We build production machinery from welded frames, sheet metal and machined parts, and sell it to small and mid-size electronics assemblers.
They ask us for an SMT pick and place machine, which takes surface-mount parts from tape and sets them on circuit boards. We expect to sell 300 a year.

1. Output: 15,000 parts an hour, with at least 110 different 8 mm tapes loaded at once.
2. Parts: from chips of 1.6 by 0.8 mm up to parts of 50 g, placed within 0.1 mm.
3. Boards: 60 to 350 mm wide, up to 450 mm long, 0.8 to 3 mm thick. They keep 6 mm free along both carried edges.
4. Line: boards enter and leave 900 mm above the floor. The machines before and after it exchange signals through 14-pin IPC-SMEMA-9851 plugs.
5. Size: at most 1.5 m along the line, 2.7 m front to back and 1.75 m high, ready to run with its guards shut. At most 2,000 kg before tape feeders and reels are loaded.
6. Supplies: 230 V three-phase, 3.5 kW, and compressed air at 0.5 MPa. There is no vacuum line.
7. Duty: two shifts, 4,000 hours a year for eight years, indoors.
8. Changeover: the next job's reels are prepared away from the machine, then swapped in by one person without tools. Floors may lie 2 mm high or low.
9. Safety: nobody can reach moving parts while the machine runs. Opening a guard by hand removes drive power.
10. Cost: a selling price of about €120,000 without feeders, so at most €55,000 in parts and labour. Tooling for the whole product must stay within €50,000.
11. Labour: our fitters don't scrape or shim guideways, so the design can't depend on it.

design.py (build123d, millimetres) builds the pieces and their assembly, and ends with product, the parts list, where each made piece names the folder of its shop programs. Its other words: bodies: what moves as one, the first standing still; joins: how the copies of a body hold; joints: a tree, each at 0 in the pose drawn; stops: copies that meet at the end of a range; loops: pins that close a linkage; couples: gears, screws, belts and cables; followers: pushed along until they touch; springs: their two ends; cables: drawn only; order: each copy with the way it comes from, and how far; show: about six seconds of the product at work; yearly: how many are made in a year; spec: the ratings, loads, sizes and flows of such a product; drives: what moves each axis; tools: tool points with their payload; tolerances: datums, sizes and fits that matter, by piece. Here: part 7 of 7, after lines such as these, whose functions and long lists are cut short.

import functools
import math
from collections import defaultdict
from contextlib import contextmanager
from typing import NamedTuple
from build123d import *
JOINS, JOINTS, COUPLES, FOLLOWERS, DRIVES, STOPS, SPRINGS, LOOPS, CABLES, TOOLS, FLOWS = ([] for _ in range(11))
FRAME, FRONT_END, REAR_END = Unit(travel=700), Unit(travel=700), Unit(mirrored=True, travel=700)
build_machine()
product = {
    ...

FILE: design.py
    # Rails
    #   200 to 230 V three-phase, 16 A: inlet, isolator, breaker, filter; from there the power supply (3.5 A), the vacuum pump (1 A) and,
    #     through two contactors in series, the six amplifiers (10 mm cables, looped on). The inlet's earth goes to the bar on the frame, and from
    #     there a wire each to both panels, both right doors and both recesses; the units and the servo motors are earthed by a core of their cables.
    #   24 V, 30 A, from the power supply, each output fused: computer (4 A, with screens and part cameras), safety relay and through it the stepper
    #     driver (5 A), IO board (3 A), valve terminal (1 A), each cart's contact rail (4 A, through its dock), and each gantry (1 A, by a 6 mm cable
    #     to the tray's box and a 5 mm one through each carrier: coil fans, mark camera, head board).
    #   5 V, 0.5 A: a converter on the IO board for its controller, and one on each head board for the side camera.
    #   Air, 0.5 MPa: inlet, shut-off valve, regulator with dump valve; from there the valve terminal, and through both carriers each head's blow valve.
    #   Vacuum: pump, both carriers, the air cap of each head.
    # Drives, for each gantry; power and encoder cores run together up the right wall to the tray's box, which parts them into the carriers' single cables
    #   Y coil (8 A rated, 32 A peak) and Y read head: Y amplifier; 8 and 5 mm cables through the Y carrier, 10 and 5 mm from the beam's box, and two
    #     wires to each coil fan.
    #   X motor (2.8 A, 9 A peak) and its encoder: X amplifier; 7 and 5 mm cables through the Y carrier, one of 8 mm from the beam's box.
    #   R, Q and Z motors and their encoders (1 A, 3 A peak): head amplifier; a fixed 12 mm cable to the tray's box, a 6 mm cable for each motor through
    #     both carriers to the slide's box, then 5 mm each.
    #   Mark camera, side camera, vacuum sensor, and the commands OPEN, SHUT and BLOW: the computer's vision and motion cards, by a fixed 8 mm cable to
    #     the tray's box; from there a 5 mm cable each, through both carriers and the slide's box, to the mark camera and the head board.
    #   Valve solenoid (two coils of 125 mA, three wires), blow valve (two wires), vacuum sensor and side camera: their plugs on the head board.
    #   No axis has a brake: the amplifiers stop X and Y dynamically, and the spindles' springs lift Z.
    # Others
    #   Belt motors (1.5 A) and width motor (2 A), with their encoders: stepper driver, a 5 mm cable each.
    #   Cylinders of the support table, cutters, table clamps, changers and shutters: valve terminal, on the computer's bus; hoses, and a 4 mm cable
    #     from each one's reed sensors, and from the width home switch, to its inputs.
    #   Line interface: 24 V and bus from the valve terminal; the cables of the machines before and behind come in under the plinth to its sockets.
    #   Board sensors: IO plug "sensors". Ring lights: "lights". Cart locks: "docks". Feeder bus: computer.
    #   Push buttons, selectors, signal lamp, work light and roof fan of each end: its console plug. Screens and part cameras: computer.
    #   The buttons' lamps (the power button's is always on), the buzzers and the pressure switch: IO plug "lamps".
    #   Stop buttons, hood switches, and in each bay the switches of cart and scrap box: two channels each into the safety relay, which drops both
    #     contactors and reads their mirror contacts back, cuts the steppers, and dumps the air, so that gantries and cutters stand.
    "cables": CABLES,
}
